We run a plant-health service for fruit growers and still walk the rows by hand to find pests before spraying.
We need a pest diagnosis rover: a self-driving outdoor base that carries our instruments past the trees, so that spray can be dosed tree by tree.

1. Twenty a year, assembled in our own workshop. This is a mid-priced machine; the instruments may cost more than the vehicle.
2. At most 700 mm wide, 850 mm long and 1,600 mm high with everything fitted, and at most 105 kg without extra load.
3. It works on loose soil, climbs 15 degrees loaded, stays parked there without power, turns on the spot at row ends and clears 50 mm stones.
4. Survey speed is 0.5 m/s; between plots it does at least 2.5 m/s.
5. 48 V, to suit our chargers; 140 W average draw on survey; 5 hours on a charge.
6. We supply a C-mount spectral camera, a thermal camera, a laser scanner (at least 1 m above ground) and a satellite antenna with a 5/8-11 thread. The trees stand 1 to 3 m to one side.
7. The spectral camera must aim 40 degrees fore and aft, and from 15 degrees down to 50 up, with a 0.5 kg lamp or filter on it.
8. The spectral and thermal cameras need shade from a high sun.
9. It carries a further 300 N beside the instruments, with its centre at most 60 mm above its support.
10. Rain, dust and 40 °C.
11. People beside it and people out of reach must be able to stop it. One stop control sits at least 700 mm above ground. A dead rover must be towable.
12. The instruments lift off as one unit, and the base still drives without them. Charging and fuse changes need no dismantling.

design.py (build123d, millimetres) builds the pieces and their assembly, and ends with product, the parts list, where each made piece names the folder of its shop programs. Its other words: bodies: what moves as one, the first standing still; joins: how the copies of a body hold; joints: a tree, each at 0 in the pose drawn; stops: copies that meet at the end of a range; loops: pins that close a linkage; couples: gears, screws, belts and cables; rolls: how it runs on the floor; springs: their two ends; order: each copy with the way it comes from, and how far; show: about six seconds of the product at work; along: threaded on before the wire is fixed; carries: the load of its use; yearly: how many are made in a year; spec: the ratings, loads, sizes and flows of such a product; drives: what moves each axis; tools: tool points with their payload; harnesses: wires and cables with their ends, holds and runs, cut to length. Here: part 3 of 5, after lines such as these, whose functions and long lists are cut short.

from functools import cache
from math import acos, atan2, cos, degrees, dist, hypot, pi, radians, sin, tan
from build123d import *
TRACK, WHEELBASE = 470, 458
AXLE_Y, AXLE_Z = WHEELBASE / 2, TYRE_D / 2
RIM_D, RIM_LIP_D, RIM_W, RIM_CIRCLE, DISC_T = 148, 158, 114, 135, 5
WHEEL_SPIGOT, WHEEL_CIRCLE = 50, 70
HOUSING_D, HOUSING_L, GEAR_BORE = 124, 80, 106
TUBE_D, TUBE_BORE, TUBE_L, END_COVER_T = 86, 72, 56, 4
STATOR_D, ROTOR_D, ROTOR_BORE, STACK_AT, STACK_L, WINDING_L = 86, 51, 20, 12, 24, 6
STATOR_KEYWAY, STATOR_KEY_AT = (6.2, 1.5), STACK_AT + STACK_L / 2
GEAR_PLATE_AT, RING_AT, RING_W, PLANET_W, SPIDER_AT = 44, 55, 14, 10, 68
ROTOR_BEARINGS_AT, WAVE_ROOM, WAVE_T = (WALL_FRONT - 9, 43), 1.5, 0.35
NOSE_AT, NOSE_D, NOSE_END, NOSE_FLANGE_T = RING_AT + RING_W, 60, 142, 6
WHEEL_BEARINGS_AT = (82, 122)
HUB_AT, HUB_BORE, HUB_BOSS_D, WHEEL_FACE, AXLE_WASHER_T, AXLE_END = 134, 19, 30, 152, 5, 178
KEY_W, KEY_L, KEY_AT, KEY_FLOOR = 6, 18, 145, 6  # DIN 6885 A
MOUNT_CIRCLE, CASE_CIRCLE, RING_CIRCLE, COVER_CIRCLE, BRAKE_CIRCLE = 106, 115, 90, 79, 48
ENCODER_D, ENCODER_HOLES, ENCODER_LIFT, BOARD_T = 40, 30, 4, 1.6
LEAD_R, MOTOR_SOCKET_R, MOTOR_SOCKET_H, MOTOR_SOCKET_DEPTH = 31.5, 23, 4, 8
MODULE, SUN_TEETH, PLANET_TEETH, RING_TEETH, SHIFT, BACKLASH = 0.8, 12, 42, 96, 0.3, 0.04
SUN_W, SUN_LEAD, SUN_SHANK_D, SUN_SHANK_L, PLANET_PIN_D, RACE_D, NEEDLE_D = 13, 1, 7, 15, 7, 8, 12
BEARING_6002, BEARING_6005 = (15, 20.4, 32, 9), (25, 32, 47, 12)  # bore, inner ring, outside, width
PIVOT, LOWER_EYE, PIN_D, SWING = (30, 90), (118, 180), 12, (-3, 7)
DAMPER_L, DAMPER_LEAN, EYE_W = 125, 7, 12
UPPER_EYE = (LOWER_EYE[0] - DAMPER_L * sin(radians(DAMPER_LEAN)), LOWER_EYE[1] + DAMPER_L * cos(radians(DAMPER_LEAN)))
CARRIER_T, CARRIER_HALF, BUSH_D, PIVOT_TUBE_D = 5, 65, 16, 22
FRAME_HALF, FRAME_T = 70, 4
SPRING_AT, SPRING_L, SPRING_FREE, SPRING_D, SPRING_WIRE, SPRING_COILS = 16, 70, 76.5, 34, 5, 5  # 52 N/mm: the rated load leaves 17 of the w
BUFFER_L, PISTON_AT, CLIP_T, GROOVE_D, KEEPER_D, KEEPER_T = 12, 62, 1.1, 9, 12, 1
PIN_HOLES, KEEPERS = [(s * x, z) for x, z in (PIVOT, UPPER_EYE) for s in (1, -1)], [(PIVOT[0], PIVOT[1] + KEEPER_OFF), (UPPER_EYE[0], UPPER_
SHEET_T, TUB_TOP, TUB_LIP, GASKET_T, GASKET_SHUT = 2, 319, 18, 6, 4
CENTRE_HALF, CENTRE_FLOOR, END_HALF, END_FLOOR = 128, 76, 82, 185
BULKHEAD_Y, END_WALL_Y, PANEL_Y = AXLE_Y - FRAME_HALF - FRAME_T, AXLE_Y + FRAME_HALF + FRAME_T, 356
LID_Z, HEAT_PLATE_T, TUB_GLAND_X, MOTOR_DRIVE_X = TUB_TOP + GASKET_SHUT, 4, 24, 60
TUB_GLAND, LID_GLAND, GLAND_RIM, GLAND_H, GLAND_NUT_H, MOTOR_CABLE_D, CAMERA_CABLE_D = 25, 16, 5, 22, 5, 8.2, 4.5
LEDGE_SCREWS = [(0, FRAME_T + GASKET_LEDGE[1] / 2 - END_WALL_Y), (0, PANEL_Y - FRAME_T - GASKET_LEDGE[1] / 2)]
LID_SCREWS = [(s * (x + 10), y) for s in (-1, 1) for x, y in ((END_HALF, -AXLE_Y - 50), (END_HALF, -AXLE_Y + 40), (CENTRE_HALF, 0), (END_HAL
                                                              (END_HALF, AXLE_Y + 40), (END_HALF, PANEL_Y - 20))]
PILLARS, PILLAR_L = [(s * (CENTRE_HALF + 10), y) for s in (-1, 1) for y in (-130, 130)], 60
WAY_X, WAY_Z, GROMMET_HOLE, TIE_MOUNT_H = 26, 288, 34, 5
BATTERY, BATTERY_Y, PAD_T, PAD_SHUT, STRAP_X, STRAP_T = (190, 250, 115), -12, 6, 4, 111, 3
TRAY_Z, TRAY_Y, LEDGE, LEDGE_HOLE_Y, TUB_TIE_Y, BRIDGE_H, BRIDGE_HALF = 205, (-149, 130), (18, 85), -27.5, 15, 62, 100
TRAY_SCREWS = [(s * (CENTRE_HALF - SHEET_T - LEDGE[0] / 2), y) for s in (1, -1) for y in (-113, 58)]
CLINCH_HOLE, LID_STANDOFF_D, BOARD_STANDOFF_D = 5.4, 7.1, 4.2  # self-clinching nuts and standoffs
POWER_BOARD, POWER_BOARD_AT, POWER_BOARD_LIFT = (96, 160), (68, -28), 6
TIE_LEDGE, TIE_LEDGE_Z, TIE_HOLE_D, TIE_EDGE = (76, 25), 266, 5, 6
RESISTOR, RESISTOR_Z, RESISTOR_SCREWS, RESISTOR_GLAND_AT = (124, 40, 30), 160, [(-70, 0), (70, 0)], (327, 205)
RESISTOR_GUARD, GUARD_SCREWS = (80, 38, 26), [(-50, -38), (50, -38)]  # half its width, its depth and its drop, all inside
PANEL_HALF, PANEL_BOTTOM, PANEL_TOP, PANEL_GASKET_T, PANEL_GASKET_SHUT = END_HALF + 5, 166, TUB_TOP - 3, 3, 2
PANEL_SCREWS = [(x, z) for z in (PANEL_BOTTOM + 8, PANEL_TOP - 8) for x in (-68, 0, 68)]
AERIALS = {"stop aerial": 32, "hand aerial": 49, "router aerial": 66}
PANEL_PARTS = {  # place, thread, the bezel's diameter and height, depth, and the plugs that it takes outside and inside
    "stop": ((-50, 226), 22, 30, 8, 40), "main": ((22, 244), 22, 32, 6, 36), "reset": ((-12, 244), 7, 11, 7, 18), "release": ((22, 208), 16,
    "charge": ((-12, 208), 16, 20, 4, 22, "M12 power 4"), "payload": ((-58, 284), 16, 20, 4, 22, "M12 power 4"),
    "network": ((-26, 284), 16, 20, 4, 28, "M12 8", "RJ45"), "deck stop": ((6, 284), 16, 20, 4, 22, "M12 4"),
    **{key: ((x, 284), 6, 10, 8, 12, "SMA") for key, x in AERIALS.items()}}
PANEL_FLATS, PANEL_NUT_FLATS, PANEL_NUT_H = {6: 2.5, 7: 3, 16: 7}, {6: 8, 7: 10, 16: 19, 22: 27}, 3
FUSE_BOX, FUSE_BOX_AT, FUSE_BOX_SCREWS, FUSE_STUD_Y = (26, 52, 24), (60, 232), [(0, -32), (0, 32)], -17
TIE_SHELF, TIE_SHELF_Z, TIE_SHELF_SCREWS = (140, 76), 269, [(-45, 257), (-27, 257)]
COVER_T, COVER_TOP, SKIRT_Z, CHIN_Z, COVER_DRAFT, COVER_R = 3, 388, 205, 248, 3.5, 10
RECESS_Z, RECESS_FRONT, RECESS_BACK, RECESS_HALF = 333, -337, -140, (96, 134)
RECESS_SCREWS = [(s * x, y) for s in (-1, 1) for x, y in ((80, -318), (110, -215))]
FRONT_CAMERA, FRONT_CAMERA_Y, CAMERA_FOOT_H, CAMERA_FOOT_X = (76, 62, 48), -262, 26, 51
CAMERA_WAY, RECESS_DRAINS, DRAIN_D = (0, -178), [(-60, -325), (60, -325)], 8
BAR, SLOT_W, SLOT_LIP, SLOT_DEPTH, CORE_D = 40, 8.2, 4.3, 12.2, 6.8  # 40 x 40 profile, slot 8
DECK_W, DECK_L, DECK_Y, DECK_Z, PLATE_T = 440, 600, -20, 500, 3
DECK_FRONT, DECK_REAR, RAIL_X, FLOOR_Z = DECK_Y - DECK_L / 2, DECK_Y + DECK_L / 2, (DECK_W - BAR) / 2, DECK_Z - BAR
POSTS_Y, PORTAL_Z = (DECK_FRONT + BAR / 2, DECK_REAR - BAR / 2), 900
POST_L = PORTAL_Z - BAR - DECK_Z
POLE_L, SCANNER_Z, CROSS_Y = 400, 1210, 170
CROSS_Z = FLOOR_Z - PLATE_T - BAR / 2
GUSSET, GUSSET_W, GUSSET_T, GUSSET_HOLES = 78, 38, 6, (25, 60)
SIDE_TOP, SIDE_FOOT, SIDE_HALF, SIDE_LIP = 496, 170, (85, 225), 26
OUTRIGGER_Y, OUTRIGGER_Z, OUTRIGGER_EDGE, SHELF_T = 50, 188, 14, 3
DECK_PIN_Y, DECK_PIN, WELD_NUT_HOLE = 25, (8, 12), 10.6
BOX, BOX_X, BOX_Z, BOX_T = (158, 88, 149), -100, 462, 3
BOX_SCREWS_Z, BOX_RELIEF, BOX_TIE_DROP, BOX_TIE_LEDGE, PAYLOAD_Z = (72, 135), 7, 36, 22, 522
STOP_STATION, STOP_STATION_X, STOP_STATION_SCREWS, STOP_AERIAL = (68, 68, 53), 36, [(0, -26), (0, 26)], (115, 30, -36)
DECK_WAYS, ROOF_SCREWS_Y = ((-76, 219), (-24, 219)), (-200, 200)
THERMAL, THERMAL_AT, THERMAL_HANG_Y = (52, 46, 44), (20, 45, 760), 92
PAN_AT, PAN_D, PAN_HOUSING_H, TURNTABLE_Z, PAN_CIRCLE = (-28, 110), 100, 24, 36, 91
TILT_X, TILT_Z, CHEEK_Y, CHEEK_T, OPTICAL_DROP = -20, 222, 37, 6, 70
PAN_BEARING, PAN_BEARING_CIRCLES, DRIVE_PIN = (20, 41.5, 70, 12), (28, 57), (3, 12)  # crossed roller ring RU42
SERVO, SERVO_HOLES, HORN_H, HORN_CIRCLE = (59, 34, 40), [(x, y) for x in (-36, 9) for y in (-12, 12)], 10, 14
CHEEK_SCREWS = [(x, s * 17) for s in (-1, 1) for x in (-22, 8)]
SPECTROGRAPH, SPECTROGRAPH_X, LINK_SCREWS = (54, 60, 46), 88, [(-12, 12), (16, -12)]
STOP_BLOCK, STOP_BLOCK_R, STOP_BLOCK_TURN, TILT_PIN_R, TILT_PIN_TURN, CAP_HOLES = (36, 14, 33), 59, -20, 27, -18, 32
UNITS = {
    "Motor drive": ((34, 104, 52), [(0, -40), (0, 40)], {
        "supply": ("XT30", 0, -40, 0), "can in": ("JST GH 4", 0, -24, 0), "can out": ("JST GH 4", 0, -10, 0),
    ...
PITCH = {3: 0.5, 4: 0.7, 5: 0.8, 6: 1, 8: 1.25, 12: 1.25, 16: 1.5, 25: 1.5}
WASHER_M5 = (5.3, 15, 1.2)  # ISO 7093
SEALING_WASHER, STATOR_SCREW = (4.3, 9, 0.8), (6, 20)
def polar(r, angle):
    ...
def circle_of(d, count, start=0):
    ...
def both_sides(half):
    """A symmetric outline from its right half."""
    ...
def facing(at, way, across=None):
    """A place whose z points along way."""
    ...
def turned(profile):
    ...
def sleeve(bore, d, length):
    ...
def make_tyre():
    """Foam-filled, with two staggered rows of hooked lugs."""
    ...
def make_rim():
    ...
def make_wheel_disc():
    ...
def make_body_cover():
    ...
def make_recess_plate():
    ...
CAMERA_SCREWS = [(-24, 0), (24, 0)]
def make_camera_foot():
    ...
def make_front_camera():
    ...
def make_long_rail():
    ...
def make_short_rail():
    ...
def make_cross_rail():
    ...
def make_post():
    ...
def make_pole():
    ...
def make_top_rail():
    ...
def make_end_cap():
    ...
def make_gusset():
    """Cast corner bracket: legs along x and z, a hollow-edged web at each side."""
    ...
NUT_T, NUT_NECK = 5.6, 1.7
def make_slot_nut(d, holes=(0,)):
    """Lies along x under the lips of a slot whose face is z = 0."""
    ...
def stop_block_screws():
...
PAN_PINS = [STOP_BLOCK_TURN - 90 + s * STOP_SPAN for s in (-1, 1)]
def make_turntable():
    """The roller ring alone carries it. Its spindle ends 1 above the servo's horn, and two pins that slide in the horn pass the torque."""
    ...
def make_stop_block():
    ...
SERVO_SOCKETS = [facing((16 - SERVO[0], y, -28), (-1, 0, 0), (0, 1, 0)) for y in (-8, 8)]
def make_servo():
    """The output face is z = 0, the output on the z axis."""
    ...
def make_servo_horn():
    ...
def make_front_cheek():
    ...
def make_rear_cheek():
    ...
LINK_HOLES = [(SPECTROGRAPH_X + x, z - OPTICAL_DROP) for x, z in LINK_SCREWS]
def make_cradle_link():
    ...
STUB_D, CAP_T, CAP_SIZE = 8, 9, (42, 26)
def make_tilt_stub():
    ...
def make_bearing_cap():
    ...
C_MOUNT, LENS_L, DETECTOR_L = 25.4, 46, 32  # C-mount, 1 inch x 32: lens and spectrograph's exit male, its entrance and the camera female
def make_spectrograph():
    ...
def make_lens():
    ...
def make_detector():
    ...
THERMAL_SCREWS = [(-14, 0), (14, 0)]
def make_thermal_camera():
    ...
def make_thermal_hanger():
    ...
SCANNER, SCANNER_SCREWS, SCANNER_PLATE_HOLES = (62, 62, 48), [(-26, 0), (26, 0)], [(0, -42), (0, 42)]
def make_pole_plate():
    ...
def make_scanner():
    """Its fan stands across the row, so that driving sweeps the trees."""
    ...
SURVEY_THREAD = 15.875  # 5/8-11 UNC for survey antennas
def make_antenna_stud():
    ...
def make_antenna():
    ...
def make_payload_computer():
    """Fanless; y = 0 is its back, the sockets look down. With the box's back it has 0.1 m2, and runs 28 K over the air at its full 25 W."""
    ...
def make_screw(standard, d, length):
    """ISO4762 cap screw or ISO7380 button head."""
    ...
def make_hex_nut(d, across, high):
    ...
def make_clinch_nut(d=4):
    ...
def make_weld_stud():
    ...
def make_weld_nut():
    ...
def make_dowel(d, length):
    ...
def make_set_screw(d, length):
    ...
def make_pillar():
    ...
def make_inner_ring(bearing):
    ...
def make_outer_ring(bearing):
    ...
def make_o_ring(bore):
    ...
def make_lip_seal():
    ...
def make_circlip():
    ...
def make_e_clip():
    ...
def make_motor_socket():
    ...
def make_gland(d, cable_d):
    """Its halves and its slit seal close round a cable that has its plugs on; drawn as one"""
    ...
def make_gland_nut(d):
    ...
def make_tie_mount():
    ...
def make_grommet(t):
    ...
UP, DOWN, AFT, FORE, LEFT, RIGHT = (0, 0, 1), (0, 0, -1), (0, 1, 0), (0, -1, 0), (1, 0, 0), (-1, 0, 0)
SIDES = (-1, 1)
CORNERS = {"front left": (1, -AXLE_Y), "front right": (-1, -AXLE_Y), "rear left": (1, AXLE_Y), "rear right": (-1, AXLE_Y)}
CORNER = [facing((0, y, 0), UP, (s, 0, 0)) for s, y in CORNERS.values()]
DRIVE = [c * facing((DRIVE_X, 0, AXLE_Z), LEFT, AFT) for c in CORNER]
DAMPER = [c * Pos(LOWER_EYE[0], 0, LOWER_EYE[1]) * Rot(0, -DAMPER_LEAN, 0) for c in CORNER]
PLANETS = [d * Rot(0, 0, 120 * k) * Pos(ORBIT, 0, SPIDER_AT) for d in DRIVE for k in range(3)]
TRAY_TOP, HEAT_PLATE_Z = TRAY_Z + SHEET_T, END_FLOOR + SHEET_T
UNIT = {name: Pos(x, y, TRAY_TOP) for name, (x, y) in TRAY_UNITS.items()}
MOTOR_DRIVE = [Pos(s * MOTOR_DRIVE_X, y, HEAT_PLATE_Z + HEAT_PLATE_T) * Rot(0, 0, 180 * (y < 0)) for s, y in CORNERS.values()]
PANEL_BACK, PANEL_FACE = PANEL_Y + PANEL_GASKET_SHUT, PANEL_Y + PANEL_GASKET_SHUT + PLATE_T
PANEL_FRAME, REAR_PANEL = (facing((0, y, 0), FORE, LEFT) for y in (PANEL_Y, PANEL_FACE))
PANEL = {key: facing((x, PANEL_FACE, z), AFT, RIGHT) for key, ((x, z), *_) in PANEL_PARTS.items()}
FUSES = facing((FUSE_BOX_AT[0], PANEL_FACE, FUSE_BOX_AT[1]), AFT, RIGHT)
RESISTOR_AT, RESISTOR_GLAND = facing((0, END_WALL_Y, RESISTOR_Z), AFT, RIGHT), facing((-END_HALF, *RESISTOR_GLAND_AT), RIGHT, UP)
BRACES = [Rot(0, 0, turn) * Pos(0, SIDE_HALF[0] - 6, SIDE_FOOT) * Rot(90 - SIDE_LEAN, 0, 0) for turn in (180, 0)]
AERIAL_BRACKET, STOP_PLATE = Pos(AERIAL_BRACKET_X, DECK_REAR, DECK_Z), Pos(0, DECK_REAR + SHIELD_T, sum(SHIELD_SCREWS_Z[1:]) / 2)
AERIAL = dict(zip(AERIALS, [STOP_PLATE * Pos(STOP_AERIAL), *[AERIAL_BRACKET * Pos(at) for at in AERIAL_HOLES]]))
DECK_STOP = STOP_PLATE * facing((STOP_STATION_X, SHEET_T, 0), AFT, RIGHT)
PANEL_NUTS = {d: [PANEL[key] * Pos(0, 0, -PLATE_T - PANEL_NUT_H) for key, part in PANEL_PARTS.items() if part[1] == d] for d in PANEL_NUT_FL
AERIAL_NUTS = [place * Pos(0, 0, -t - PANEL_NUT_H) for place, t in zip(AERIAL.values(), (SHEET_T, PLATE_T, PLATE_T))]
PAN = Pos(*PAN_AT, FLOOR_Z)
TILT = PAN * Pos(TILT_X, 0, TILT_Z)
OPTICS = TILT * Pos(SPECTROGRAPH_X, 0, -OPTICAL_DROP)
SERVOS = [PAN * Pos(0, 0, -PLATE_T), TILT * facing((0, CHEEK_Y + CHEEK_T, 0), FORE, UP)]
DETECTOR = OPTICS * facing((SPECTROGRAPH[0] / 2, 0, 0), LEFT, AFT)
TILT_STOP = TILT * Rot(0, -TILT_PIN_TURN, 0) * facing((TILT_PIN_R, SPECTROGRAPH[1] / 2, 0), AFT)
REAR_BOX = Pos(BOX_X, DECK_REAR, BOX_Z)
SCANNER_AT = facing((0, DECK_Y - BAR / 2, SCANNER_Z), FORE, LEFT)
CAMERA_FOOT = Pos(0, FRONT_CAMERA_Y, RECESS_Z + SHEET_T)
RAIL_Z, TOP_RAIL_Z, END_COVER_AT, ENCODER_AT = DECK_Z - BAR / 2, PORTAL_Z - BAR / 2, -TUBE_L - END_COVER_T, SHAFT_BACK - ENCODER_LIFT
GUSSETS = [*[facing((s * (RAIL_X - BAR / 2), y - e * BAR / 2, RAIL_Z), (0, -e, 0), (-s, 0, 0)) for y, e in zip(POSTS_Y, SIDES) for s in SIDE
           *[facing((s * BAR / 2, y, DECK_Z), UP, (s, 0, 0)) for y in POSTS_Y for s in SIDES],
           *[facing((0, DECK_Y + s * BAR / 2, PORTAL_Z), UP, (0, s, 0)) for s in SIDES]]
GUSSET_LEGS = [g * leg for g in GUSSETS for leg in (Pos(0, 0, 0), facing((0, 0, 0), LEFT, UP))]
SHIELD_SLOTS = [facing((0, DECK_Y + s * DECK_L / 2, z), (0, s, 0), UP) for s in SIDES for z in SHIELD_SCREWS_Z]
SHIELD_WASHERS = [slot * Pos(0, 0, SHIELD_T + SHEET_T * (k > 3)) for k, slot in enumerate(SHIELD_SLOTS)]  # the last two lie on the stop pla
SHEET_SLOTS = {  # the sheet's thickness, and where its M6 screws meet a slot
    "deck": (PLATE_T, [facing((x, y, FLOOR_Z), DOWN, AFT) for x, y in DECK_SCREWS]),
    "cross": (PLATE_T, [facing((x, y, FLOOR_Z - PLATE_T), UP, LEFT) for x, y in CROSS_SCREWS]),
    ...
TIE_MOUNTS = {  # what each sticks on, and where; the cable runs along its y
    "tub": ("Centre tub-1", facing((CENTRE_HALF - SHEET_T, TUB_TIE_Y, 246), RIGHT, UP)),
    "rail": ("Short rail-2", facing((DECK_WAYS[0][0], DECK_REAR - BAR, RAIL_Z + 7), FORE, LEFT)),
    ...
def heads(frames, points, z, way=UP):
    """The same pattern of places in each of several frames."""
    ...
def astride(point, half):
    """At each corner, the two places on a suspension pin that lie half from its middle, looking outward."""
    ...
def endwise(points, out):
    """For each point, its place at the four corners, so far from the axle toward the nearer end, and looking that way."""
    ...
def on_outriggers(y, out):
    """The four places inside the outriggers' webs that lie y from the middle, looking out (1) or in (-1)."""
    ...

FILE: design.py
HERE, END_TUBS = [Pos(0, 0, 0)], [Pos(0, s * AXLE_Y, 0) for s in SIDES]
CAP, BUTTON = "ISO4762", "ISO7380"
SCREWS = {
    "Mount screw": (CAP, 6, 16, heads(DRIVE, circle_of(MOUNT_CIRCLE, 4, 45), -CARRIER_T, DOWN)),
    "End cover screw": (CAP, 3, 10, heads(DRIVE, circle_of(COVER_CIRCLE, 4, 45), END_COVER_AT, DOWN)),
    "Brake screw": (CAP, 3, 20, heads(DRIVE, circle_of(BRAKE_CIRCLE, 2, 90), SHAFT_BACK + 5, DOWN)),
    "Encoder screw": (CAP, 3, 10, heads(DRIVE, circle_of(ENCODER_HOLES, 2), ENCODER_AT - BOARD_T, DOWN)),
    "Ring screw": (CAP, 4, 30, heads(DRIVE, circle_of(RING_CIRCLE, 4, 45), GEAR_PLATE_AT + 3.5, DOWN)),
    "Case screw": (CAP, 4, 14, heads(DRIVE, circle_of(CASE_CIRCLE, 6), HOUSING_L + NOSE_FLANGE_T)),
    "Wheel screw": (BUTTON, 6, 12, heads(DRIVE, circle_of(WHEEL_CIRCLE, 6), HUB_END)),
    "Rim screw": (BUTTON, 5, 16, heads(DRIVE, circle_of(RIM_CIRCLE, 6, 30), HUB_END)),
    "Motor drive screw": (BUTTON, 4, 12, heads(END_TUBS, MOTOR_DRIVE_SCREWS, END_FLOOR - SEALING_WASHER[2], DOWN)),
    "Keeper screw": (BUTTON, 4, 5, endwise(KEEPERS, WALL_FACE + KEEPER_T)),
    "Unit screw": (BUTTON, 4, 8, heads(HERE, UNIT_SCREWS, TRAY_Z, DOWN)),
    "Bridge screw": (BUTTON, 4, 8, heads(HERE, BRIDGE_SCREWS, TRAY_TOP + SHEET_T)),
    "Board screw": (CAP, 3, 8, heads(HERE, BOARD_SCREWS, TRAY_TOP + POWER_BOARD_LIFT + BOARD_T)),
    "Tray screw": (BUTTON, 4, 6, heads(HERE, TRAY_SCREWS, TRAY_TOP)),
    "Lid screw": (BUTTON, 4, 8, heads(HERE, LID_SCREWS, LID_Z + SHEET_T) + heads(HERE, LEDGE_SCREWS, LID_Z + SHEET_T + SEALING_WASHER[2])),
    "Panel screw": (BUTTON, 4, 8, heads([REAR_PANEL], PANEL_SCREWS + TIE_SHELF_SCREWS, -SEALING_WASHER[2], DOWN)),
    "Fuse box screw": (BUTTON, 4, 8, heads([FUSES], FUSE_BOX_SCREWS, -PLATE_T, DOWN)),
    "Resistor screw": (BUTTON, 4, 8, heads([RESISTOR_AT], RESISTOR_SCREWS, SHEET_T)),
    "Guard screw": (BUTTON, 4, 6, heads([RESISTOR_AT], GUARD_SCREWS, SHEET_T)),
    "Stop station screw": (BUTTON, 4, 8, heads([DECK_STOP], STOP_STATION_SCREWS, -SHEET_T, DOWN)),
    "Brace screw": (BUTTON, 6, 12, heads(BRACES, BRACE_SCREWS, -2 * PLATE_T, DOWN)),
    "Cover screw": (BUTTON, 5, 10, heads(HERE, PILLARS, COVER_TOP + WASHER_M5[2])),
    "Recess screw": (BUTTON, 4, 12, heads(HERE, RECESS_SCREWS, RECESS_Z + SHEET_T)),
    "Camera foot screw": (BUTTON, 4, 8, heads([CAMERA_FOOT], both_sides([(CAMERA_FOOT_X, 0)]), SHEET_T)),
    "Camera screw": (BUTTON, 4, 8, heads([CAMERA_FOOT], CAMERA_SCREWS, CAMERA_FOOT_H - SHEET_T, DOWN)),
    "Side screw": (BUTTON, 8, 16, [facing((s * (DECK_W / 2 + PLATE_T), y, z), (s, 0, 0)) for s in SIDES for y, z in both_sides([(OUTRIGGER_Y, OUTRIGGER_Z), (CROSS_Y, CROSS_Z)])]),
    "Gusset screw": (BUTTON, 8, 16, heads(GUSSET_LEGS, [(a, 0) for a in GUSSET_HOLES], GUSSET_T)),
    "Top rail screw": (CAP, 8, 45, heads(HERE, [(0, y) for y in POSTS_Y], PORTAL_Z - SLOT_DEPTH - 0.8)),
    "Shield screw": (CAP, 8, 14, heads(SHIELD_WASHERS[:4], [(0, 0)], 1.6)),
    "Stop plate screw": (CAP, 8, 16, heads(SHIELD_WASHERS[4:], [(0, 0)], 1.6)),
    "Sheet screw": (BUTTON, 6, 12, [slot * Pos(0, 0, t) for t, slots in SHEET_SLOTS.values() for slot in slots]),
    "Box screw": (BUTTON, 4, 8, [REAR_BOX * facing((s * BOX[0] / 2, BOX[1] - 14, z), (s, 0, 0)) for s in SIDES for z in BOX_SCREWS_Z]),
    "Payload screw": (BUTTON, 4, 8, [facing((BOX_X + x, DECK_REAR + BOX[1], PAYLOAD_Z + z), AFT) for x, z in PAYLOAD_SCREWS]),
    "Pan screw": (BUTTON, 4, 10, heads([PAN], circle_of(PAN_CIRCLE, 4, 45) + stop_block_screws(), -PLATE_T, DOWN)),
    "Servo screw": (BUTTON, 3, 10, heads(SERVOS[:1], SERVO_HOLES, PLATE_T) + heads(SERVOS[1:], SERVO_HOLES, CHEEK_T)),
    "Tilt stop screw": (BUTTON, 4, 10, [TILT_STOP * Rot(180, 0, 0)]),
    "Roller ring screw": (CAP, 3, 16, heads([PAN], OUTER_RING_SCREWS, PAN_HOUSING_H - PAN_BEARING_SINK)),
    "Turntable screw": (CAP, 3, 16, heads([PAN], INNER_RING_SCREWS, TURNTABLE_Z - TURNTABLE_SINK)),
    "Cheek screw": (BUTTON, 4, 14, heads([PAN], CHEEK_SCREWS, TURNTABLE_Z + CHEEK_T)),
    "Horn screw": (BUTTON, 3, 8, [TILT * facing((x, s * SPECTROGRAPH[1] / 2, z), (0, -s, 0)) for s in SIDES for x, z in circle_of(HORN_CIRCLE, 4, 45)]),
    "Link screw": (BUTTON, 4, 10, [TILT * facing((x, s * (SPECTROGRAPH[1] / 2 + PLATE_T), z), (0, s, 0)) for s in SIDES for x, z in LINK_HOLES]),
    "Bearing cap screw": (BUTTON, 3, 14, [TILT * facing((x, -CHEEK_Y - CHEEK_T - CAP_T, z), FORE) for x, z in circle_of(CAP_HOLES, 2, 90)]),
    "Thermal screw": (BUTTON, 4, 8, heads([Pos(THERMAL_AT)], THERMAL_SCREWS, THERMAL[2] + PLATE_T)),
    "Scanner screw": (BUTTON, 4, 10, heads([SCANNER_AT], SCANNER_SCREWS, 0, DOWN)),
}


def at_all(places, piece):
    return [place * piece for place in places]


def in_drives(piece, *stations):
    return [d * Pos(0, 0, z) * piece for d in DRIVE for z in stations or (0,)]


def panel_nuts(d):
    return at_all(PANEL_NUTS[d] + AERIAL_NUTS * (d == 6), make_panel_nut(d))


def screws(name):
    return at_all(SCREWS[name][3], make_screw(*SCREWS[name][:3]))


if __name__ == "__main__":
    assembly = Compound(children=[
        *at_all([Rot(0, 0, 0), Rot(0, 0, 180)], make_centre_tub()),  # Centre tub
        *at_all([facing((0, s * (BULKHEAD_Y + FRAME_T / 2), 0), FORE, LEFT) for s in SIDES], make_bulkhead()),  # Bulkhead
        *at_all(END_TUBS, make_end_tub()),  # End tub
        facing((0, FRAME_T / 2 - END_WALL_Y, 0), FORE, LEFT) * make_front_wall(),  # Front wall-1
        facing((0, END_WALL_Y - FRAME_T / 2, 0), FORE, LEFT) * make_rear_wall(),  # Rear wall-1
        Pos(0, PANEL_Y - FRAME_T, 0) * make_tail_tub(),  # Tail tub-1
        PANEL_FRAME * make_panel_frame(),  # Panel frame-1
        *at_all(heads([PANEL_FRAME], PANEL_SCREWS, FRAME_T, DOWN), sleeve(4, LID_STANDOFF_D, FRAME_T + PANEL_GASKET_SHUT)),  # Panel standoff
        Pos(0, BULKHEAD_Y + FRAME_T, TIE_LEDGE_Z) * make_tie_ledge(),  # Tie ledge-1
        *at_all([facing((0, s * AXLE_Y, CENTRE_FLOOR + 10), LEFT, DOWN) for s in SIDES], make_keel()),  # Keel
        *at_all([place * Rot(180, 0, 0) for place in endwise((PIVOT, UPPER_EYE), -WALL_FACE)], make_pin_cap()),  # Pin cap
        *at_all([Rot(0, 0, 0), Rot(0, 0, 180)], make_outrigger()),  # Outrigger
        *at_all([facing((0, 0, SIDE_FOOT - SHELF_T), UP, way) for way in (LEFT, RIGHT)], make_outrigger_shelf()),  # Outrigger shelf
        *at_all(on_outriggers(OUTRIGGER_Y, -1), make_weld_nut()),  # Side nut
        *at_all(on_outriggers(DECK_PIN_Y, 1), make_dowel(*DECK_PIN)),  # Deck pin

        *at_all([Pos(x, y, TUB_TOP - SHEET_T) for x, y in LEDGE_SCREWS], make_gasket_ledge()),  # Gasket ledge
        *at_all([Pos(x, y - LEDGE_HOLE_Y, TRAY_Z - FRAME_T) for x, y in TRAY_SCREWS], make_tray_ledge()),  # Tray ledge
        *at_all(heads(HERE, LID_SCREWS + LEDGE_SCREWS, TUB_TOP - SHEET_T), sleeve(4, LID_STANDOFF_D, SHEET_T + GASKET_SHUT)),  # Lid standoff
        *at_all(heads(HERE, PILLARS, TUB_TOP - SHEET_T), sleeve(5, LID_STANDOFF_D, SHEET_T + GASKET_SHUT)),  # Pillar standoff
        *at_all(heads(HERE, STRAP_STUDS, CENTRE_FLOOR + SHEET_T), make_weld_stud()),  # Strap stud
        *at_all(heads(HERE, STRAP_STUDS, CENTRE_FLOOR + SHEET_T + STRAP_T), make_hex_nut(5, 8, 6.2)),  # Strap nut
        *at_all([facing((s * WAY_X, e * BULKHEAD_Y, WAY_Z), (0, e, 0)) for e in SIDES for s in SIDES], make_grommet(FRAME_T)),  # Bulkhead grommet
        *at_all([t * Pos(0, 0, HEAT_PLATE_Z) for t in END_TUBS], make_heat_plate()),  # Heat plate
        *at_all(MOTOR_DRIVE, make_unit("Motor drive")),  # Motor drive
        *at_all(heads(END_TUBS, MOTOR_DRIVE_SCREWS, END_FLOOR, DOWN) + heads(HERE, LEDGE_SCREWS, LID_Z + SHEET_T)
                + heads([REAR_PANEL], PANEL_SCREWS + TIE_SHELF_SCREWS, 0, DOWN), sleeve(*SEALING_WASHER)),  # Sealing washer
        *at_all(heads(END_TUBS, TUB_GLANDS, HEAT_PLATE_Z), make_gland(TUB_GLAND, MOTOR_CABLE_D)),  # Tub gland
        *at_all(heads(END_TUBS, TUB_GLANDS, END_FLOOR, DOWN), make_gland_nut(TUB_GLAND)),  # Tub gland nut
        *at_all([facing((0, BATTERY_Y + s * (BATTERY[1] / 2 + 0.5), CENTRE_FLOOR + SHEET_T), UP, (s, 0, 0)) for s in SIDES], make_battery_stop()),  # Battery stop
        Pos(0, BATTERY_Y, CENTRE_FLOOR + SHEET_T) * make_battery_pad(),  # Battery pad-1
        Pos(0, BATTERY_Y, BATTERY_Z) * make_battery(),  # Battery-1
        Pos(0, 0, CENTRE_FLOOR + SHEET_T) * make_battery_strap(),  # Battery strap-1
        Pos(0, 0, TRAY_Z) * make_tray(),  # Tray-1
        Pos(0, 0, TRAY_TOP) * make_cable_bridge(),  # Cable bridge-1
        UNIT["Computer"] * make_unit("Computer"),  # Computer-1
        UNIT["Router"] * make_unit("Router"),  # Router-1
        UNIT["Converter"] * make_unit("Converter"),  # Converter-1
        UNIT["Inertial unit"] * make_unit("Inertial unit"),  # Inertial unit-1
        UNIT["Radio stop"] * make_unit("Radio stop"),  # Radio stop-1
        UNIT["Contactor"] * make_unit("Contactor"),  # Contactor-1
        UNIT["Main fuse"] * make_unit("Main fuse"),  # Main fuse-1
        UNIT["Towing converter"] * make_unit("Towing converter"),  # Towing converter-1
        Pos(*POWER_BOARD_AT, TRAY_TOP + POWER_BOARD_LIFT) * make_power_board(),  # Power board-1
        *at_all(heads(HERE, BOARD_SCREWS, TRAY_Z), sleeve(3, BOARD_STANDOFF_D, SHEET_T + POWER_BOARD_LIFT)),  # Board standoff
        *at_all(heads(HERE, BRIDGE_SCREWS, TRAY_Z, DOWN), make_clinch_nut()),  # Tray clinch nut
        RESISTOR_AT * make_braking_resistor(),  # Braking resistor-1
        RESISTOR_AT * make_resistor_guard(),  # Resistor guard-1
        RESISTOR_GLAND * make_gland(LID_GLAND, MOTOR_CABLE_D),  # Resistor gland-1
        RESISTOR_GLAND * facing((0, 0, -SHEET_T), DOWN, AFT) * make_gland_nut(LID_GLAND),  # Resistor gland nut-1
        REAR_PANEL * make_rear_panel(),  # Rear panel-1
        PANEL_FRAME * make_panel_gasket(),  # Panel gasket-1
        Pos(0, PANEL_BACK, 0) * make_tie_shelf(),  # Tie shelf-1
        *at_all(heads([REAR_PANEL], TIE_SHELF_SCREWS, PLATE_T + SHEET_T), make_clinch_nut()),  # Shelf clinch nut
        FUSES * make_fuse_box(),  # Fuse box-1
        PANEL["stop"] * make_panel_part("stop"),  # Emergency stop button-1
        PANEL["main"] * make_panel_part("main"),  # Main switch-1
        PANEL["reset"] * make_panel_part("reset"),  # Reset button-1
        PANEL["payload"] * make_panel_part("payload"),  # Payload socket-1
        PANEL["release"] * make_panel_part("release"),  # Brake release switch-1
        *at_all([PANEL[key] for key in AERIALS], make_panel_part("stop aerial")),  # Aerial coupler
        PANEL["charge"] * make_panel_part("charge"),  # Charging socket-1
        PANEL["network"] * make_panel_part("network"),  # Network socket-1
        PANEL["deck stop"] * make_panel_part("deck stop"),  # Deck stop socket-1
        PANEL["charge"] * Pos(0, 0, PANEL_PARTS["charge"][3]) * make_screw_plug(12, 17, 10),  # Charging cap-1
        *panel_nuts(22),  # Panel nut M22
        *panel_nuts(16),  # Panel nut M16
        *panel_nuts(7),  # Panel nut M7
        *panel_nuts(6),  # Panel nut M6
        Pos(0, 0, TUB_TOP) * make_lid_gasket(),  # Lid gasket-1
        Pos(0, 0, LID_Z) * make_service_lid(),  # Service lid-1
        Pos(*CAMERA_WAY, LID_Z + SHEET_T) * make_gland(LID_GLAND, CAMERA_CABLE_D),  # Lid gland-1
        facing((*CAMERA_WAY, LID_Z), DOWN) * make_gland_nut(LID_GLAND),  # Lid gland nut-1
        *at_all(heads(HERE, PILLARS, LID_Z + SHEET_T), make_pillar()),  # Pillar
        Pos(0, 0, 0) * make_body_cover(),  # Body cover-1
        Pos(0, 0, RECESS_Z) * make_recess_plate(),  # Recess plate-1
        *at_all(heads(HERE, RECESS_SCREWS, RECESS_Z - COVER_T, DOWN), make_hex_nut(4, 7, 5)),  # Recess nut
        *at_all(heads(HERE, PILLARS, COVER_TOP), sleeve(*WASHER_M5)),  # Cover washer
        *at_all(heads([CAMERA_FOOT], both_sides([(CAMERA_FOOT_X, 0)]), -SHEET_T, DOWN), make_clinch_nut()),  # Recess clinch nut
        CAMERA_FOOT * make_camera_foot(),  # Camera foot-1
        CAMERA_FOOT * Pos(0, 0, CAMERA_FOOT_H) * make_front_camera(),  # Front camera-1

        *at_all(CORNER, make_carrier()),  # Carrier
        *at_all(astride(PIVOT, -CARRIER_HALF)[::2], make_pivot_tube()),  # Pivot tube
        *at_all(astride(PIVOT, CARRIER_HALF), make_pivot_bush()),  # Pivot bush
        *at_all(endwise((PIVOT, UPPER_EYE), 0), make_frame_pin()),  # Frame pin
        *at_all(astride(LOWER_EYE, 0)[::2], make_carrier_pin()),  # Carrier pin
        *at_all(endwise(KEEPERS, WALL_FACE), sleeve(4.3, KEEPER_D, KEEPER_T)),  # Keeper washer
        *at_all(astride(LOWER_EYE, CARRIER_HALF + 0.3), make_e_clip()),  # Carrier clip
        *at_all(astride(UPPER_EYE, EYE_W / 2 + 0.25), make_upper_spacer()),  # Upper spacer
        *at_all(astride(LOWER_EYE, EYE_W / 2 + 0.25), make_lower_spacer()),  # Lower spacer
        *at_all(DAMPER, make_damper_body()),  # Damper body
        *at_all(DAMPER, make_damper_rod()),  # Damper rod
        *at_all(heads(DAMPER, [(0, 0)], SPRING_AT), sleeve(8, 18, BUFFER_L)),  # Buffer
        *at_all(heads(DAMPER, [(0, 0)], SPRING_AT), make_spring()),  # Spring
        *at_all(heads(DAMPER, [(0, 0)], SPRING_AT + SPRING_L), sleeve(22, 34, 7)),  # Preload collar

        *in_drives(make_motor_housing()),  # Motor housing
        *in_drives(make_stator(), STACK_AT),  # Stator
        *at_all([d * facing((STATOR_KEYWAY[1] - STATOR_D / 2 - STATOR_SCREW[1], 0, STATOR_KEY_AT), RIGHT) for d in DRIVE], make_set_screw(*STATOR_SCREW)),  # Stator screw
        *in_drives(make_rotor(), STACK_AT),  # Rotor
        *in_drives(make_rotor_shaft()),  # Rotor shaft
        *in_drives(make_inner_ring(BEARING_6002), *ROTOR_BEARINGS_AT),  # Rotor bearing inner
        *in_drives(make_outer_ring(BEARING_6002), *ROTOR_BEARINGS_AT),  # Rotor bearing outer
        *at_all(heads(DRIVE, [(0, 0)], WAVE_AT, DOWN), make_wave_washer()),  # Wave washer
        *in_drives(make_brake(), SHAFT_BACK),  # Brake
        *in_drives(make_brake_disc(), SHAFT_BACK),  # Brake disc
        *in_drives(sleeve(0, 6, 2.5), SHAFT_BACK - 1.5),  # Encoder magnet
        *at_all(heads(DRIVE, circle_of(ENCODER_HOLES, 2), ENCODER_AT), sleeve(3.2, 6, ENCODER_LIFT)),  # Encoder spacer
        *at_all([d * facing((0, 0, ENCODER_AT), DOWN, LEFT) for d in DRIVE], make_encoder_board()),  # Encoder board
        *in_drives(make_end_cover(), END_COVER_AT),  # End cover
        *in_drives(make_o_ring(TUBE_BORE - 3.6), END_COVER_AT + END_SEAL_AT),  # End cover O-ring
        *at_all(heads(DRIVE, [(MOTOR_SOCKET_R, 0)], END_COVER_AT, DOWN), make_motor_socket()),  # Motor socket
        *in_drives(make_gear_plate(), GEAR_PLATE_AT),  # Gear plate
        *in_drives(make_sun_gear(), RING_AT),  # Sun gear
        *in_drives(make_ring_gear(), RING_AT),  # Ring gear
        *at_all([p * Pos(0, 0, -PLANET_W - PLANET_PLAY) * Rot(0, 0, 180 / PLANET_TEETH) for p in PLANETS], make_planet_gear()),  # Planet gear
        *at_all(heads(PLANETS, [(0, 0)], -PLANET_W - PLANET_PLAY), sleeve(RACE_D + 0.03, NEEDLE_D, PLANET_W)),  # Needle bearing
        *at_all(PLANETS, make_planet_pin()),  # Planet pin
        *in_drives(make_output_shaft()),  # Output shaft
        *in_drives(make_bearing_housing()),  # Bearing housing
        *in_drives(make_o_ring(GEAR_BORE - 3.6), NOSE_AT + CASE_SEAL_AT),  # Case O-ring
        *in_drives(make_inner_ring(BEARING_6005), *WHEEL_BEARINGS_AT),  # Wheel bearing inner
        *in_drives(make_outer_ring(BEARING_6005), *WHEEL_BEARINGS_AT),  # Wheel bearing outer
        *in_drives(make_bearing_spacer(), WHEEL_BEARINGS_AT[1] - SPACER_L),  # Bearing spacer
        *in_drives(make_circlip(), WHEEL_BEARINGS_AT[0] - CIRCLIP_T),  # Circlip
        *in_drives(make_lip_seal(), NOSE_END - 7),  # Lip seal
        *at_all([d * Pos(KEY_FLOOR, 0, KEY_AT) for d in DRIVE], make_key()),  # Key
        *in_drives(make_hub()),  # Hub
        *in_drives(sleeve(13, 35, AXLE_WASHER_T), HUB_END),  # Axle washer
        *in_drives(make_hex_nut(12, 18, 12), HUB_END + AXLE_WASHER_T),  # Axle nut
        *in_drives(make_wheel_disc(), WHEEL_FACE),  # Wheel disc
        *in_drives(make_rim(), WHEEL_FACE - RIM_W),  # Rim
        *at_all([facing((s * TRACK / 2, y, AXLE_Z), RIGHT, DOWN) for s, y in CORNERS.values()], make_tyre()),  # Tyre

        *at_all([facing((s * DECK_W / 2, 0, 0), (s, 0, 0), (0, s, 0)) for s in SIDES], make_side_support()),  # Side support
        *at_all(BRACES, make_sway_brace()),  # Sway brace
        *at_all(heads(BRACES, BRACE_SCREWS, 0), make_clinch_nut(6)),  # Brace clinch nut
        *at_all([facing((s * RAIL_X, DECK_Y, RAIL_Z), AFT, LEFT) for s in SIDES], make_long_rail()),  # Long rail
        *at_all([facing((0, y, RAIL_Z), LEFT, AFT) for y in POSTS_Y], make_short_rail()),  # Short rail
        *at_all([facing((0, s * CROSS_Y, CROSS_Z), LEFT, AFT) for s in SIDES], make_cross_rail()),  # Cross rail
        *at_all([facing((s * RAIL_X, DECK_Y + e * DECK_L / 2, RAIL_Z), (0, e, 0), LEFT) for e in SIDES for s in SIDES], make_end_cap()),  # End cap
        Pos(0, 0, FLOOR_Z - PLATE_T) * make_deck_plate(),  # Deck plate-1
        *at_all(heads(HERE, DECK_WAYS, FLOOR_Z - PLATE_T), make_grommet(PLATE_T)),  # Deck grommet
        *at_all([Pos(0, y, DECK_Z + POST_L / 2) for y in POSTS_Y], make_post()),  # Post
        facing((0, DECK_Y, TOP_RAIL_Z), FORE, LEFT) * make_top_rail(),  # Top rail-1
        Pos(0, DECK_Y, PORTAL_Z + POLE_L / 2) * make_pole(),  # Pole-1
        *at_all(GUSSETS, make_gusset()),  # Gusset
        *at_all(GUSSET_LEGS, make_slot_nut(8, GUSSET_HOLES)),  # Double slot nut
        *at_all([slot for _, slots in SHEET_SLOTS.values() for slot in slots], make_slot_nut(6)),  # Slot nut M6
        *at_all(SHIELD_SLOTS, make_slot_nut(8)),  # Slot nut M8
        *at_all(SHIELD_WASHERS, sleeve(8.4, 16, 1.6)),  # Shield washer
        Pos(0, DECK_Y, PORTAL_Z) * make_shield(),  # Shield-1
        Pos(0, DECK_Y, PORTAL_Z) * make_shield_roof(),  # Shield roof-1
        STOP_PLATE * make_stop_plate(),  # Stop plate-1
        DECK_STOP * make_stop_station(),  # Stop station-1
        DECK_STOP * Pos(0, 0, STOP_STATION[2]) * turned(MUSHROOM),  # Deck stop button-1
        AERIAL["stop aerial"] * make_aerial(),  # Stop aerial-1
        AERIAL_BRACKET * make_aerial_bracket(),  # Aerial bracket-1
        *at_all([AERIAL["hand aerial"], AERIAL["router aerial"]], make_aerial()),  # Aerial
        REAR_BOX * make_rear_box(),  # Rear box-1
        REAR_BOX * make_box_back(),  # Box back-1
        *at_all([REAR_BOX * facing((s * (BOX[0] / 2 - BOX_T - SHEET_T), BOX[1] - 14, z), (-s, 0, 0)) for s in SIDES for z in BOX_SCREWS_Z], make_clinch_nut()),  # Box clinch nut
        Pos(BOX_X, DECK_REAR + BOX[1] - SHEET_T, PAYLOAD_Z) * make_payload_computer(),  # Payload computer-1
        Pos(THERMAL_AT) * make_thermal_camera(),  # Thermal camera-1
        Pos(THERMAL_AT) * Pos(0, 0, THERMAL[2]) * make_thermal_hanger(),  # Thermal hanger-1
        SCANNER_AT * make_pole_plate(),  # Pole plate-1
        SCANNER_AT * Pos(0, 0, PLATE_T) * make_scanner(),  # Laser scanner-1
        Pos(0, DECK_Y, PORTAL_Z + POLE_L) * make_antenna_stud(),  # Antenna stud-1
        Pos(0, DECK_Y, PORTAL_Z + POLE_L + 8) * make_antenna(),  # Satellite antenna-1
        *at_all([place for _, place in TIE_MOUNTS.values()], make_tie_mount()),  # Tie mount

        PAN * make_pan_housing(),  # Pan housing-1
        PAN * Pos(0, 0, PAN_BEARING_Z) * make_pan_bearing_outer(),  # Pan bearing outer-1
        PAN * Pos(0, 0, PAN_BEARING_Z) * make_pan_bearing_inner(),  # Pan bearing inner-1
        PAN * make_turntable(),  # Turntable-1
        *at_all(heads([PAN], circle_of(HORN_CIRCLE, 2), SPINDLE_Z + DRIVE_PIN_SEAT[1], DOWN), make_dowel(*DRIVE_PIN)),  # Drive pin
        PAN * Rot(0, 0, STOP_BLOCK_TURN) * Pos(0, -STOP_BLOCK_R, 0) * make_stop_block(),  # Stop block-1
        *at_all([PAN * facing((*polar(PAN_D / 2 - 8, a), PAN_PIN_Z), (*polar(1, a), 0)) for a in PAN_PINS], sleeve(2.4, 4.08, 20)),  # Pan stop pin
        *at_all(SERVOS, make_servo()),  # Servo
        *at_all(SERVOS, make_servo_horn()),  # Servo horn
        SERVOS[1] * SERVO_SOCKETS[0] * make_screw_plug(8, 11, 22),  # Bus terminator-1
        TILT * make_front_cheek(),  # Front cheek-1
        TILT * make_rear_cheek(),  # Rear cheek-1
        *at_all([TILT * facing((0, s * (SPECTROGRAPH[1] + PLATE_T) / 2, 0), FORE, LEFT) for s in SIDES], make_cradle_link()),  # Cradle link
        TILT_STOP * Pos(0, 0, PLATE_T) * make_hex_nut(4, 7, 3.2),  # Tilt stop nut-1
        TILT * facing((0, -SPECTROGRAPH[1] / 2 - PLATE_T, 0), FORE, LEFT) * make_tilt_stub(),  # Tilt stub-1
        TILT * facing((0, -CHEEK_Y - CHEEK_T, 0), FORE, UP) * make_bearing_cap(),  # Bearing cap-1
        OPTICS * make_spectrograph(),  # Spectrograph-1
        OPTICS * facing((-SPECTROGRAPH[0] / 2, 0, 0), RIGHT) * make_lens(),  # Lens-1
        DETECTOR * make_detector(),  # Line camera-1

        *screws("Mount screw"),  # Mount screw
        *screws("End cover screw"),  # End cover screw
        *screws("Brake screw"),  # Brake screw
        *screws("Encoder screw"),  # Encoder screw
        *screws("Ring screw"),  # Ring screw
        *screws("Case screw"),  # Case screw
        *screws("Wheel screw"),  # Wheel screw
        *screws("Rim screw"),  # Rim screw
        *screws("Motor drive screw"),  # Motor drive screw
        *screws("Keeper screw"),  # Keeper screw
        *screws("Unit screw"),  # Unit screw
        *screws("Bridge screw"),  # Bridge screw
        *screws("Board screw"),  # Board screw
        *screws("Tray screw"),  # Tray screw
        *screws("Lid screw"),  # Lid screw
        *screws("Panel screw"),  # Panel screw
        *screws("Fuse box screw"),  # Fuse box screw
        *screws("Resistor screw"),  # Resistor screw
        *screws("Guard screw"),  # Guard screw
        *screws("Stop station screw"),  # Stop station screw
        *screws("Brace screw"),  # Brace screw
        *screws("Cover screw"),  # Cover screw
        *screws("Recess screw"),  # Recess screw
        *screws("Camera foot screw"),  # Camera foot screw
        *screws("Camera screw"),  # Camera screw
        *screws("Tilt stop screw"),  # Tilt stop screw
        *screws("Side screw"),  # Side screw
        *screws("Gusset screw"),  # Gusset screw
        *screws("Top rail screw"),  # Top rail screw
        *screws("Shield screw"),  # Shield screw
        *screws("Stop plate screw"),  # Stop plate screw
        *screws("Sheet screw"),  # Sheet screw
        *screws("Box screw"),  # Box screw
        *screws("Payload screw"),  # Payload screw
        *screws("Pan screw"),  # Pan screw
        *screws("Servo screw"),  # Servo screw
        *screws("Roller ring screw"),  # Roller ring screw
        *screws("Turntable screw"),  # Turntable screw
        *screws("Cheek screw"),  # Cheek screw
        *screws("Horn screw"),  # Horn screw
        *screws("Link screw"),  # Link screw
        *screws("Bearing cap screw"),  # Bearing cap screw
        *screws("Thermal screw"),  # Thermal screw
        *screws("Scanner screw"),  # Scanner screw
    ])


# ======== Pieces

AL, AL_SHEET, AL_PROFILE, STEEL, ALLOY = "aluminium 6061-T6", "aluminium 5052-H32", "aluminium 6063-T6", "mild steel S235", "alloy steel 42CrMo4"
CASE_STEEL, STAINLESS = "case-hardening steel 16MnCr5", "stainless steel 303"
BLACK, PALE, BRIGHT, DARK_PLASTIC = "black paint", "#e6e6e4 paint", "aluminium", "black plastic"


def thread(d, a, b, male=False, pitch=None):
    return {"male": male, "d": d, "pitch": pitch or PITCH[d], "from": list(a), "to": list(b)}


def base_threads(points, d, z0, z1):
    return [thread(d, (x, y, z0), (x, y, z1)) for x, y in points]


def made(material, finish, *names):
    return {name: {"folder": name.lower().replace(" ", "_"), "material": material, "finish": finish} for name in names}


def bought(name, finish, grams, material=None, threads=None, **more):
    return {"bought": name, "finish": finish, "grams": grams, **({"material": material} if material else {}), **({"threads": threads} if threads else {}), **more}


def unit(name, sold_as, finish, grams):
    return {name: bought(sold_as, finish, grams, threads=base_threads(UNITS[name][1], 4, 0, 9))}


PANEL_NAMES = {"stop": ("Emergency stop button", "emergency stop button 22 mm IP65, 40 mm head, two NC contacts 60 V 2 A", "#c81e1e plastic", 60),
               "main": ("Main switch", "rotary battery switch 22 mm IP65, 60 V 50 A", DARK_PLASTIC, 70),
               "reset": ("Reset button", "sealed push button 7 mm, 60 V 1 A", "#2858b0 plastic", 6),
               "release": ("Brake release switch", "selector switch 16 mm IP65, two stay-put positions, changeover, 60 V 2 A", "#d8c020 plastic", 15),
               "payload": ("Payload socket", "M12 L-coded panel socket IP67, 63 V 16 A, M16 thread", "nickel", 22),
               "charge": ("Charging socket", "M12 T-coded panel socket IP67, 63 V 12 A, M16 thread", "nickel", 22),
               "network": ("Network socket", "M12 X-coded to RJ45 panel coupler IP67, M16 thread", "nickel", 30),
               "deck stop": ("Deck stop socket", "M12 A-coded panel socket IP67, 60 V 4 A, M16 thread", "nickel", 18),
               "stop aerial": ("Aerial coupler", "sealed SMA bulkhead coupler", "nickel", 5)}
PANEL_COPIES = {**{key: f"{name}-1" for key, (name, *_) in PANEL_NAMES.items()}, **{key: f"Aerial coupler-{k}" for k, key in enumerate(AERIALS, 1)}}
AERIAL_COPIES = dict(zip(AERIALS, ("Stop aerial-1", "Aerial-1", "Aerial-2")))
STATION = "emergency stop station IP65, 40 mm head, two NC contacts 60 V 2 A, M12 connector"
MOTOR = "frameless brushless motor 86 x 24, 48 V 500 W, 2.1 N m, 2300 rpm, with three Hall sensors"
BRAKE = "spring-applied brake 2 N m for over-excitation, 48 V, held off with 2 W"  # its drive lifts it with 12 W for 0.2 s
SHOCK = "oil damper, 125 between eyes, with polyurethane buffer of 90 Shore A"
BUS_SERVO = "sealed bus servo 12 V, 200:1, 4 N m rated, 9 N m stall, 12-bit absolute encoder, M8 sockets"
ROLLER_RING = "crossed roller bearing RU42, 20 x 70 x 12, sealed"

pieces = {
    **made(STEEL, BLACK, "Centre tub", "Bulkhead", "End tub", "Front wall", "Rear wall", "Tail tub", "Panel frame", "Keel", "Pin cap", "Outrigger", "Outrigger shelf",
           "Tray ledge", "Gasket ledge", "Battery stop", "Carrier", "Pivot tube", "Tie ledge"),
    **made(STEEL, "zinc steel", "Battery strap", "Cable bridge"),

    **made(AL, BRIGHT, "Heat plate", "Upper spacer", "Lower spacer", "Motor housing", "End cover", "Gear plate", "Bearing housing", "Rim", "Wheel disc", "Antenna stud"),
    **made(AL, BLACK, "Pan housing", "Turntable"),
    **made(AL, "#a02020 paint", "Stop block"),
    **made(AL_SHEET, BRIGHT, "Tray", "Service lid", "Recess plate", "Camera foot", "Side support", "Rear box", "Box back", "Thermal hanger", "Pole plate",
           "Sway brace", "Tie shelf", "Aerial bracket", "Stop plate", "Resistor guard"),
    **made(AL_SHEET, PALE, "Shield"),
    **made(AL_SHEET, "#b9b7b2 paint", "Front cheek", "Cradle link"),
    **made(AL_SHEET, BLACK, "Rear cheek", "Rear panel"),
    **made(AL_SHEET, "#47433f paint", "Shield roof"),
    **made(AL_SHEET, "#55575a paint", "Deck plate"),
    **made(AL_PROFILE, BRIGHT, "Long rail", "Short rail", "Cross rail", "Post", "Top rail", "Pole"),
    **made(ALLOY, "steel", "Rotor shaft", "Bearing spacer"),
    **made(ALLOY, "zinc steel", "Output shaft", "Frame pin", "Carrier pin"),
    **made(ALLOY, "blackened steel", "Ring gear"),
    **made(CASE_STEEL, "steel", "Sun gear", "Planet gear", "Planet pin"),
    **made(STAINLESS, "stainless steel", "Tilt stub"),
    **made("stainless steel 420", "stainless steel", "Hub"),  # tempered bar
    **made("spring steel", BLACK, "Spring"),
    **made("foam", "black rubber", "Battery pad", "Lid gasket", "Panel gasket"),
    **made("ASA", "#161616 plastic", "Body cover"),
    **made("acetal (POM)", "#e07a3c plastic", "Bearing cap"),
    **made("acetal (POM)", DARK_PLASTIC, "Pivot bush"),
    **made("FR4", "green plastic", "Power board", "Encoder board"),
    **unit("Motor drive", "brushless servo drive 48 V, 12 A, 25 A peak, CAN, two STO inputs, separately fed logic, brake output with a supply of its own", "#30343a paint", 220),
    **unit("Computer", "fanless computer 12 V 25 W with CAN port and hand controller receiver, external antenna", "#30343a paint", 600),
    **unit("Router", "wireless router 12 V 6 W, external antenna", "grey paint", 180),
    **unit("Converter", "DC-DC converter 48 V to 12 V, 60 W, current limited", BRIGHT, 230),
    **unit("Inertial unit", "inertial measurement unit, USB 5 V", "#d86a1c plastic", 30),
    **unit("Radio stop", "fail-safe radio stop receiver 868 MHz, 48 V 1 W, two relay contacts in series, external antenna", "#d8c020 plastic", 45),
    **unit("Contactor", "DC contactor 60 V 80 A with mirror contact, coil 48 V 4 W", DARK_PLASTIC, 190),
    **unit("Main fuse", "bolt-down fuse 58 V 30 A slow in holder", DARK_PLASTIC, 45),
    **unit("Towing converter", "isolated DC-DC converter 9 to 36 V in, 48 V out, 60 W, current limited, reverse protected", DARK_PLASTIC, 70),
    **{name: bought(sold_as, finish, grams, threads=[thread(PANEL_PARTS[key][1], (0, 0, 0), (0, 0, -10), True, 1)]) for key, (name, sold_as, finish, grams) in PANEL_NAMES.items()},
    **{f"Panel nut M{d}": bought(f"thin hexagon panel nut M{d}x1", "nickel", grams, "brass C360", [thread(d, (0, 0, 0), (0, 0, PANEL_NUT_H), pitch=1)])
       for d, grams in ((6, 0.7), (7, 1.2), (16, 2.8), (22, 6.4))},
    **{name: bought(f"whip antenna {band} with sealed SMA bulkhead", DARK_PLASTIC, 18, threads=[thread(6, (0, 0, 0), (0, 0, -10), True, 1)])
       for name, band in (("Aerial", "2.4 and 5 GHz"), ("Stop aerial", "868 MHz"))},
    "Stop station": bought(STATION, "#d8c020 plastic", 150, threads=base_threads(STOP_STATION_SCREWS, 4, 0, 9)),
    "Deck stop button": bought(STATION, "#c81e1e plastic", 20),
    "Fuse box": bought("panel fuse box IP67 with latched cover, mini blade fuses 58 V: three 3 A and one 2 A on a bus, one 10 A apart", DARK_PLASTIC, 85,
                       threads=base_threads(FUSE_BOX_SCREWS, 4, 0, 7)),
    "Braking resistor": bought("aluminium-housed braking resistor IP65, 2 ohm, 200 W on a plate, 2 kW for 5 s, with lead and thermal switch 100 C", BRIGHT, 340),
    "Charging cap": bought("M12 screw cap IP67", DARK_PLASTIC, 3, "PA6", [thread(12, (0, 0, 0), (0, 0, -6), True, 1)]),
    "Bus terminator": bought("M8 terminating plug IP67, 120 ohm", DARK_PLASTIC, 6, threads=[thread(8, (0, 0, 0), (0, 0, -6), True, 1)]),
    "Motor socket": bought("M17 hybrid socket IP67, three 14 A and 13 signal contacts, M16 thread", "nickel", 12, threads=[thread(16, (0, 0, 0), (0, 0, -MOTOR_SOCKET_DEPTH), True)]),
    **{f"{where} gland": bought(f"split cable gland M{d} IP67, cable {cable}", DARK_PLASTIC, grams, "PA6", [thread(d, (0, 0, 0), (0, 0, -10), True)])
       for where, d, cable, grams in (("Tub", TUB_GLAND, MOTOR_CABLE_D, 16), ("Lid", LID_GLAND, CAMERA_CABLE_D, 8), ("Resistor", LID_GLAND, MOTOR_CABLE_D, 8))},
    **{f"{where} gland nut": bought(f"gland lock nut M{d}x1.5", DARK_PLASTIC, grams, "PA6", base_threads([(0, 0)], d, 0, GLAND_NUT_H))
       for where, d, grams in (("Tub", TUB_GLAND, 2), ("Lid", LID_GLAND, 1), ("Resistor", LID_GLAND, 1))},
    "Battery": bought("LiFePO4 battery 48 V 15 Ah, 720 Wh, with BMS protection, thermistor, reverse-blocked charge lead and two handles", "#27508f plastic", 9000),
    "Payload computer": bought("fanless embedded vision computer IP67, 48 V 25 W, M12 PoE ports, RS-485 port and RTK card", "#8c8e90 paint", 1050,
                               threads=[thread(4, (x, 0, z), (x, -9, z)) for x, z in PAYLOAD_SCREWS]),
    "Front camera": bought("sealed driving camera, USB 5 V 2 W", DARK_PLASTIC, 260, threads=base_threads(CAMERA_SCREWS, 4, 0, 8)),
    "Thermal camera": bought("thermal camera 640 x 512 IP67, PoE 3 W", "#1c1c24 paint", 210, threads=base_threads(THERMAL_SCREWS, 4, THERMAL[2], THERMAL[2] - 8)),
    "Laser scanner": bought("2D laser scanner, 270 degrees, 30 m, PoE 8 W", DARK_PLASTIC, 300, threads=base_threads(SCANNER_SCREWS, 4, 0, 9)),
    "Satellite antenna": bought("GNSS survey antenna, 5/8-11", "white plastic", 330, threads=[thread(SURVEY_THREAD, (0, 0, 4), (0, 0, 22), pitch=25.4 / 11)]),
    "Spectrograph": bought("imaging spectrograph 400 to 1000 nm, C-mount", "#26262c paint", 300, threads=[
        *[thread(C_MOUNT, (x, 0, 0), (x + length, 0, 0), x > 0, 25.4 / 32) for x, length in ((-SPECTROGRAPH[0] / 2, 6), (SPECTROGRAPH[0] / 2, 4))],
        *[thread(4, (x, s * SPECTROGRAPH[1] / 2, z), (x, s * (SPECTROGRAPH[1] / 2 - 9), z)) for s in SIDES for x, z in LINK_SCREWS]]),
    "Lens": bought("C-mount lens 12 mm", BLACK, 110, threads=[thread(C_MOUNT, (0, 0, 0), (0, 0, -4), True, 25.4 / 32)]),
    "Line camera": bought("C-mount camera IP67, PoE 3 W", "#22344e paint", 120, threads=[thread(C_MOUNT, (0, 0, 0), (0, 0, 6), pitch=25.4 / 32)]),
    "Servo": bought(BUS_SERVO, DARK_PLASTIC, 175, threads=[
        *base_threads(SERVO_HOLES, 3, 0, -8), *[thread(8, mouth.position, mouth.position + (7, 0, 0), pitch=1) for mouth in SERVO_SOCKETS]]),
    "Servo horn": bought(BUS_SERVO, BRIGHT, 10, threads=base_threads(circle_of(HORN_CIRCLE, 4, 45), 3, HORN_H, HORN_H - 6.2)),
    "Pan bearing inner": bought(ROLLER_RING, "steel", 90, threads=base_threads(INNER_RING_SCREWS, 3, PAN_BEARING[3], 0)),
    "Pan bearing outer": bought(ROLLER_RING, "steel", 200),
    "Wave washer": bought("wave spring washer for a 32 bearing seat, 26.5 x 31.6 x 0.35, 3 high when free, 50 N", "blackened steel", 0.7, "spring steel", flexible=True),
    "Stator": bought(MOTOR, "copper", 720),
    "Rotor": bought(MOTOR, "steel", 300),
    "Brake": bought(BRAKE, "blackened steel", 280, threads=base_threads(circle_of(ENCODER_HOLES, 2), 3, 0, 7)),
    "Brake disc": bought(BRAKE, "steel", 28),
    "Damper body": bought(SHOCK, BLACK, 90, threads=[thread(22, (0, 0, 70), (0, 0, DAMPER_L - 12), True, 1)]),
    "Damper rod": bought(SHOCK, "chrome", 60),
    "Buffer": bought(SHOCK, "black rubber", 3, "TPU"),
    "Preload collar": bought("knurled preload collar M22x1", BRIGHT, 10, AL, [thread(22, (0, 0, 0), (0, 0, 7), pitch=1)]),
    "Tyre": bought("lugged tyre 235 x 140 with foam insert", "#57534a rubber", 1200, "rubber NR"),
    "Needle bearing": bought("needle bearing HK0810", "steel", 3),
    "Lip seal": bought("radial shaft seal 30 x 42 x 7", "black rubber", 8, "rubber NBR"),
    "Circlip": bought("DIN 472 circlip 47 x 1.75", "blackened steel", 7, "spring steel", flexible=True),
    "Axle washer": bought("DIN 6340 hardened washer 13 x 35 x 5", "zinc steel", 32, "steel C45"),
    "Axle nut": bought("ISO 10513 all-metal self-locking nut M12x1.25, class 10", "zinc steel", 17, "steel C45", [thread(12, (0, 0, 0), (0, 0, 12))]),  # 80 N m clamp the hub beyond the peak torque
    "Key": bought("DIN 6885 A parallel key 6 x 6 x 18", "steel", 5, "steel C45"),
    "Pillar": bought("hexagon standoff M5 x 60, male-female", "stainless steel", 38, threads=[thread(5, (0, 0, 0), (0, 0, -8), True), thread(5, (0, 0, PILLAR_L), (0, 0, PILLAR_L - 12))]),
    "Gusset": bought("cast gusset 40 x 80 x 80 for slot 8", BRIGHT, 135, "aluminium A380"),
    "Tie mount": bought("self-adhesive cable tie mount 19 x 19", DARK_PLASTIC, 1, "PA6"),
    "End cap": bought("profile end cap 40 x 40", DARK_PLASTIC, 7, "PA6"),
    "Double slot nut": bought("double slot nut M8, slot 8", "zinc steel", 26, threads=base_threads([(a, 0) for a in GUSSET_HOLES], 8, NUT_NECK - SLOT_LIP, -SLOT_LIP - NUT_T)),
    **{f"Slot nut M{d}": bought(f"slot nut M{d}, slot 8", "zinc steel", 10, threads=base_threads([(0, 0)], d, NUT_NECK - SLOT_LIP, -SLOT_LIP - NUT_T)) for d in (6, 8)},
    **{f"{where} grommet": bought(f"rubber grommet, hole 34, wall {t}", "black rubber", 4, "rubber EPDM") for where, t in (("Bulkhead", FRAME_T), ("Deck", PLATE_T))},
    "Side nut": bought("DIN 929 weld nut M8", "steel", 6, STEEL, base_threads([(0, 0)], 8, -0.9, 6.5)),
    "Encoder spacer": bought(f"nylon spacer 3.2 x 6 x {ENCODER_LIFT}", "white plastic", 0.1, "PA6"),
    "Keeper washer": bought("ISO 7093 large washer 4.3 x 12 x 1", "stainless steel", 0.8, "stainless steel 304"),
    "Cover washer": bought("ISO 7093 large washer 5.3 x 15 x 1.2", "stainless steel", 1.5, "stainless steel 304"),
    "Strap stud": bought("ISO 13918 PT weld stud M5 x 12", "copper", 2, STEEL, [thread(5, (0, 0, 1.5), (0, 0, 12), True)]),
    "Pan stop pin": bought("ISO 8752 spring pin 4 x 20", "stainless steel", 1.2, "stainless spring steel 301"),
    **{f"{where} bearing {ring}": {"bought": f"BEARING {size}"} for where, size in (("Rotor", 6002), ("Wheel", 6005)) for ring in ("inner", "outer")},  # all 2RS with C3 clearance
    **{name: {"bought": sold_as} for name, sold_as in {
        "Stator screw": "ISO4026 M6x20", "Deck pin": "ISO2338 8x12", "Drive pin": "ISO2338 3x12",
        "Tray clinch nut": "CLINCH M4", "Recess clinch nut": "CLINCH M4", "Box clinch nut": "CLINCH M4", "Shelf clinch nut": "CLINCH M4", "Brace clinch nut": "CLINCH M6",
        "Lid standoff": "STANDOFF M4x6", "Panel standoff": "STANDOFF M4x6", "Pillar standoff": "STANDOFF M5x6", "Board standoff": "STANDOFF M3x8",
        "Recess nut": "ISO10511 M4", "Strap nut": "ISO7040 M5", "Tilt stop nut": "ISO4032 M4",
        "Carrier clip": "DIN6799 9", "Encoder magnet": "MAGNET 6x2.5", "End cover O-ring": "ORING 68x2", "Case O-ring": "ORING 102x2",
        "Shield washer": "ISO7089 M8", "Sealing washer": "NYLON M4"}.items()},
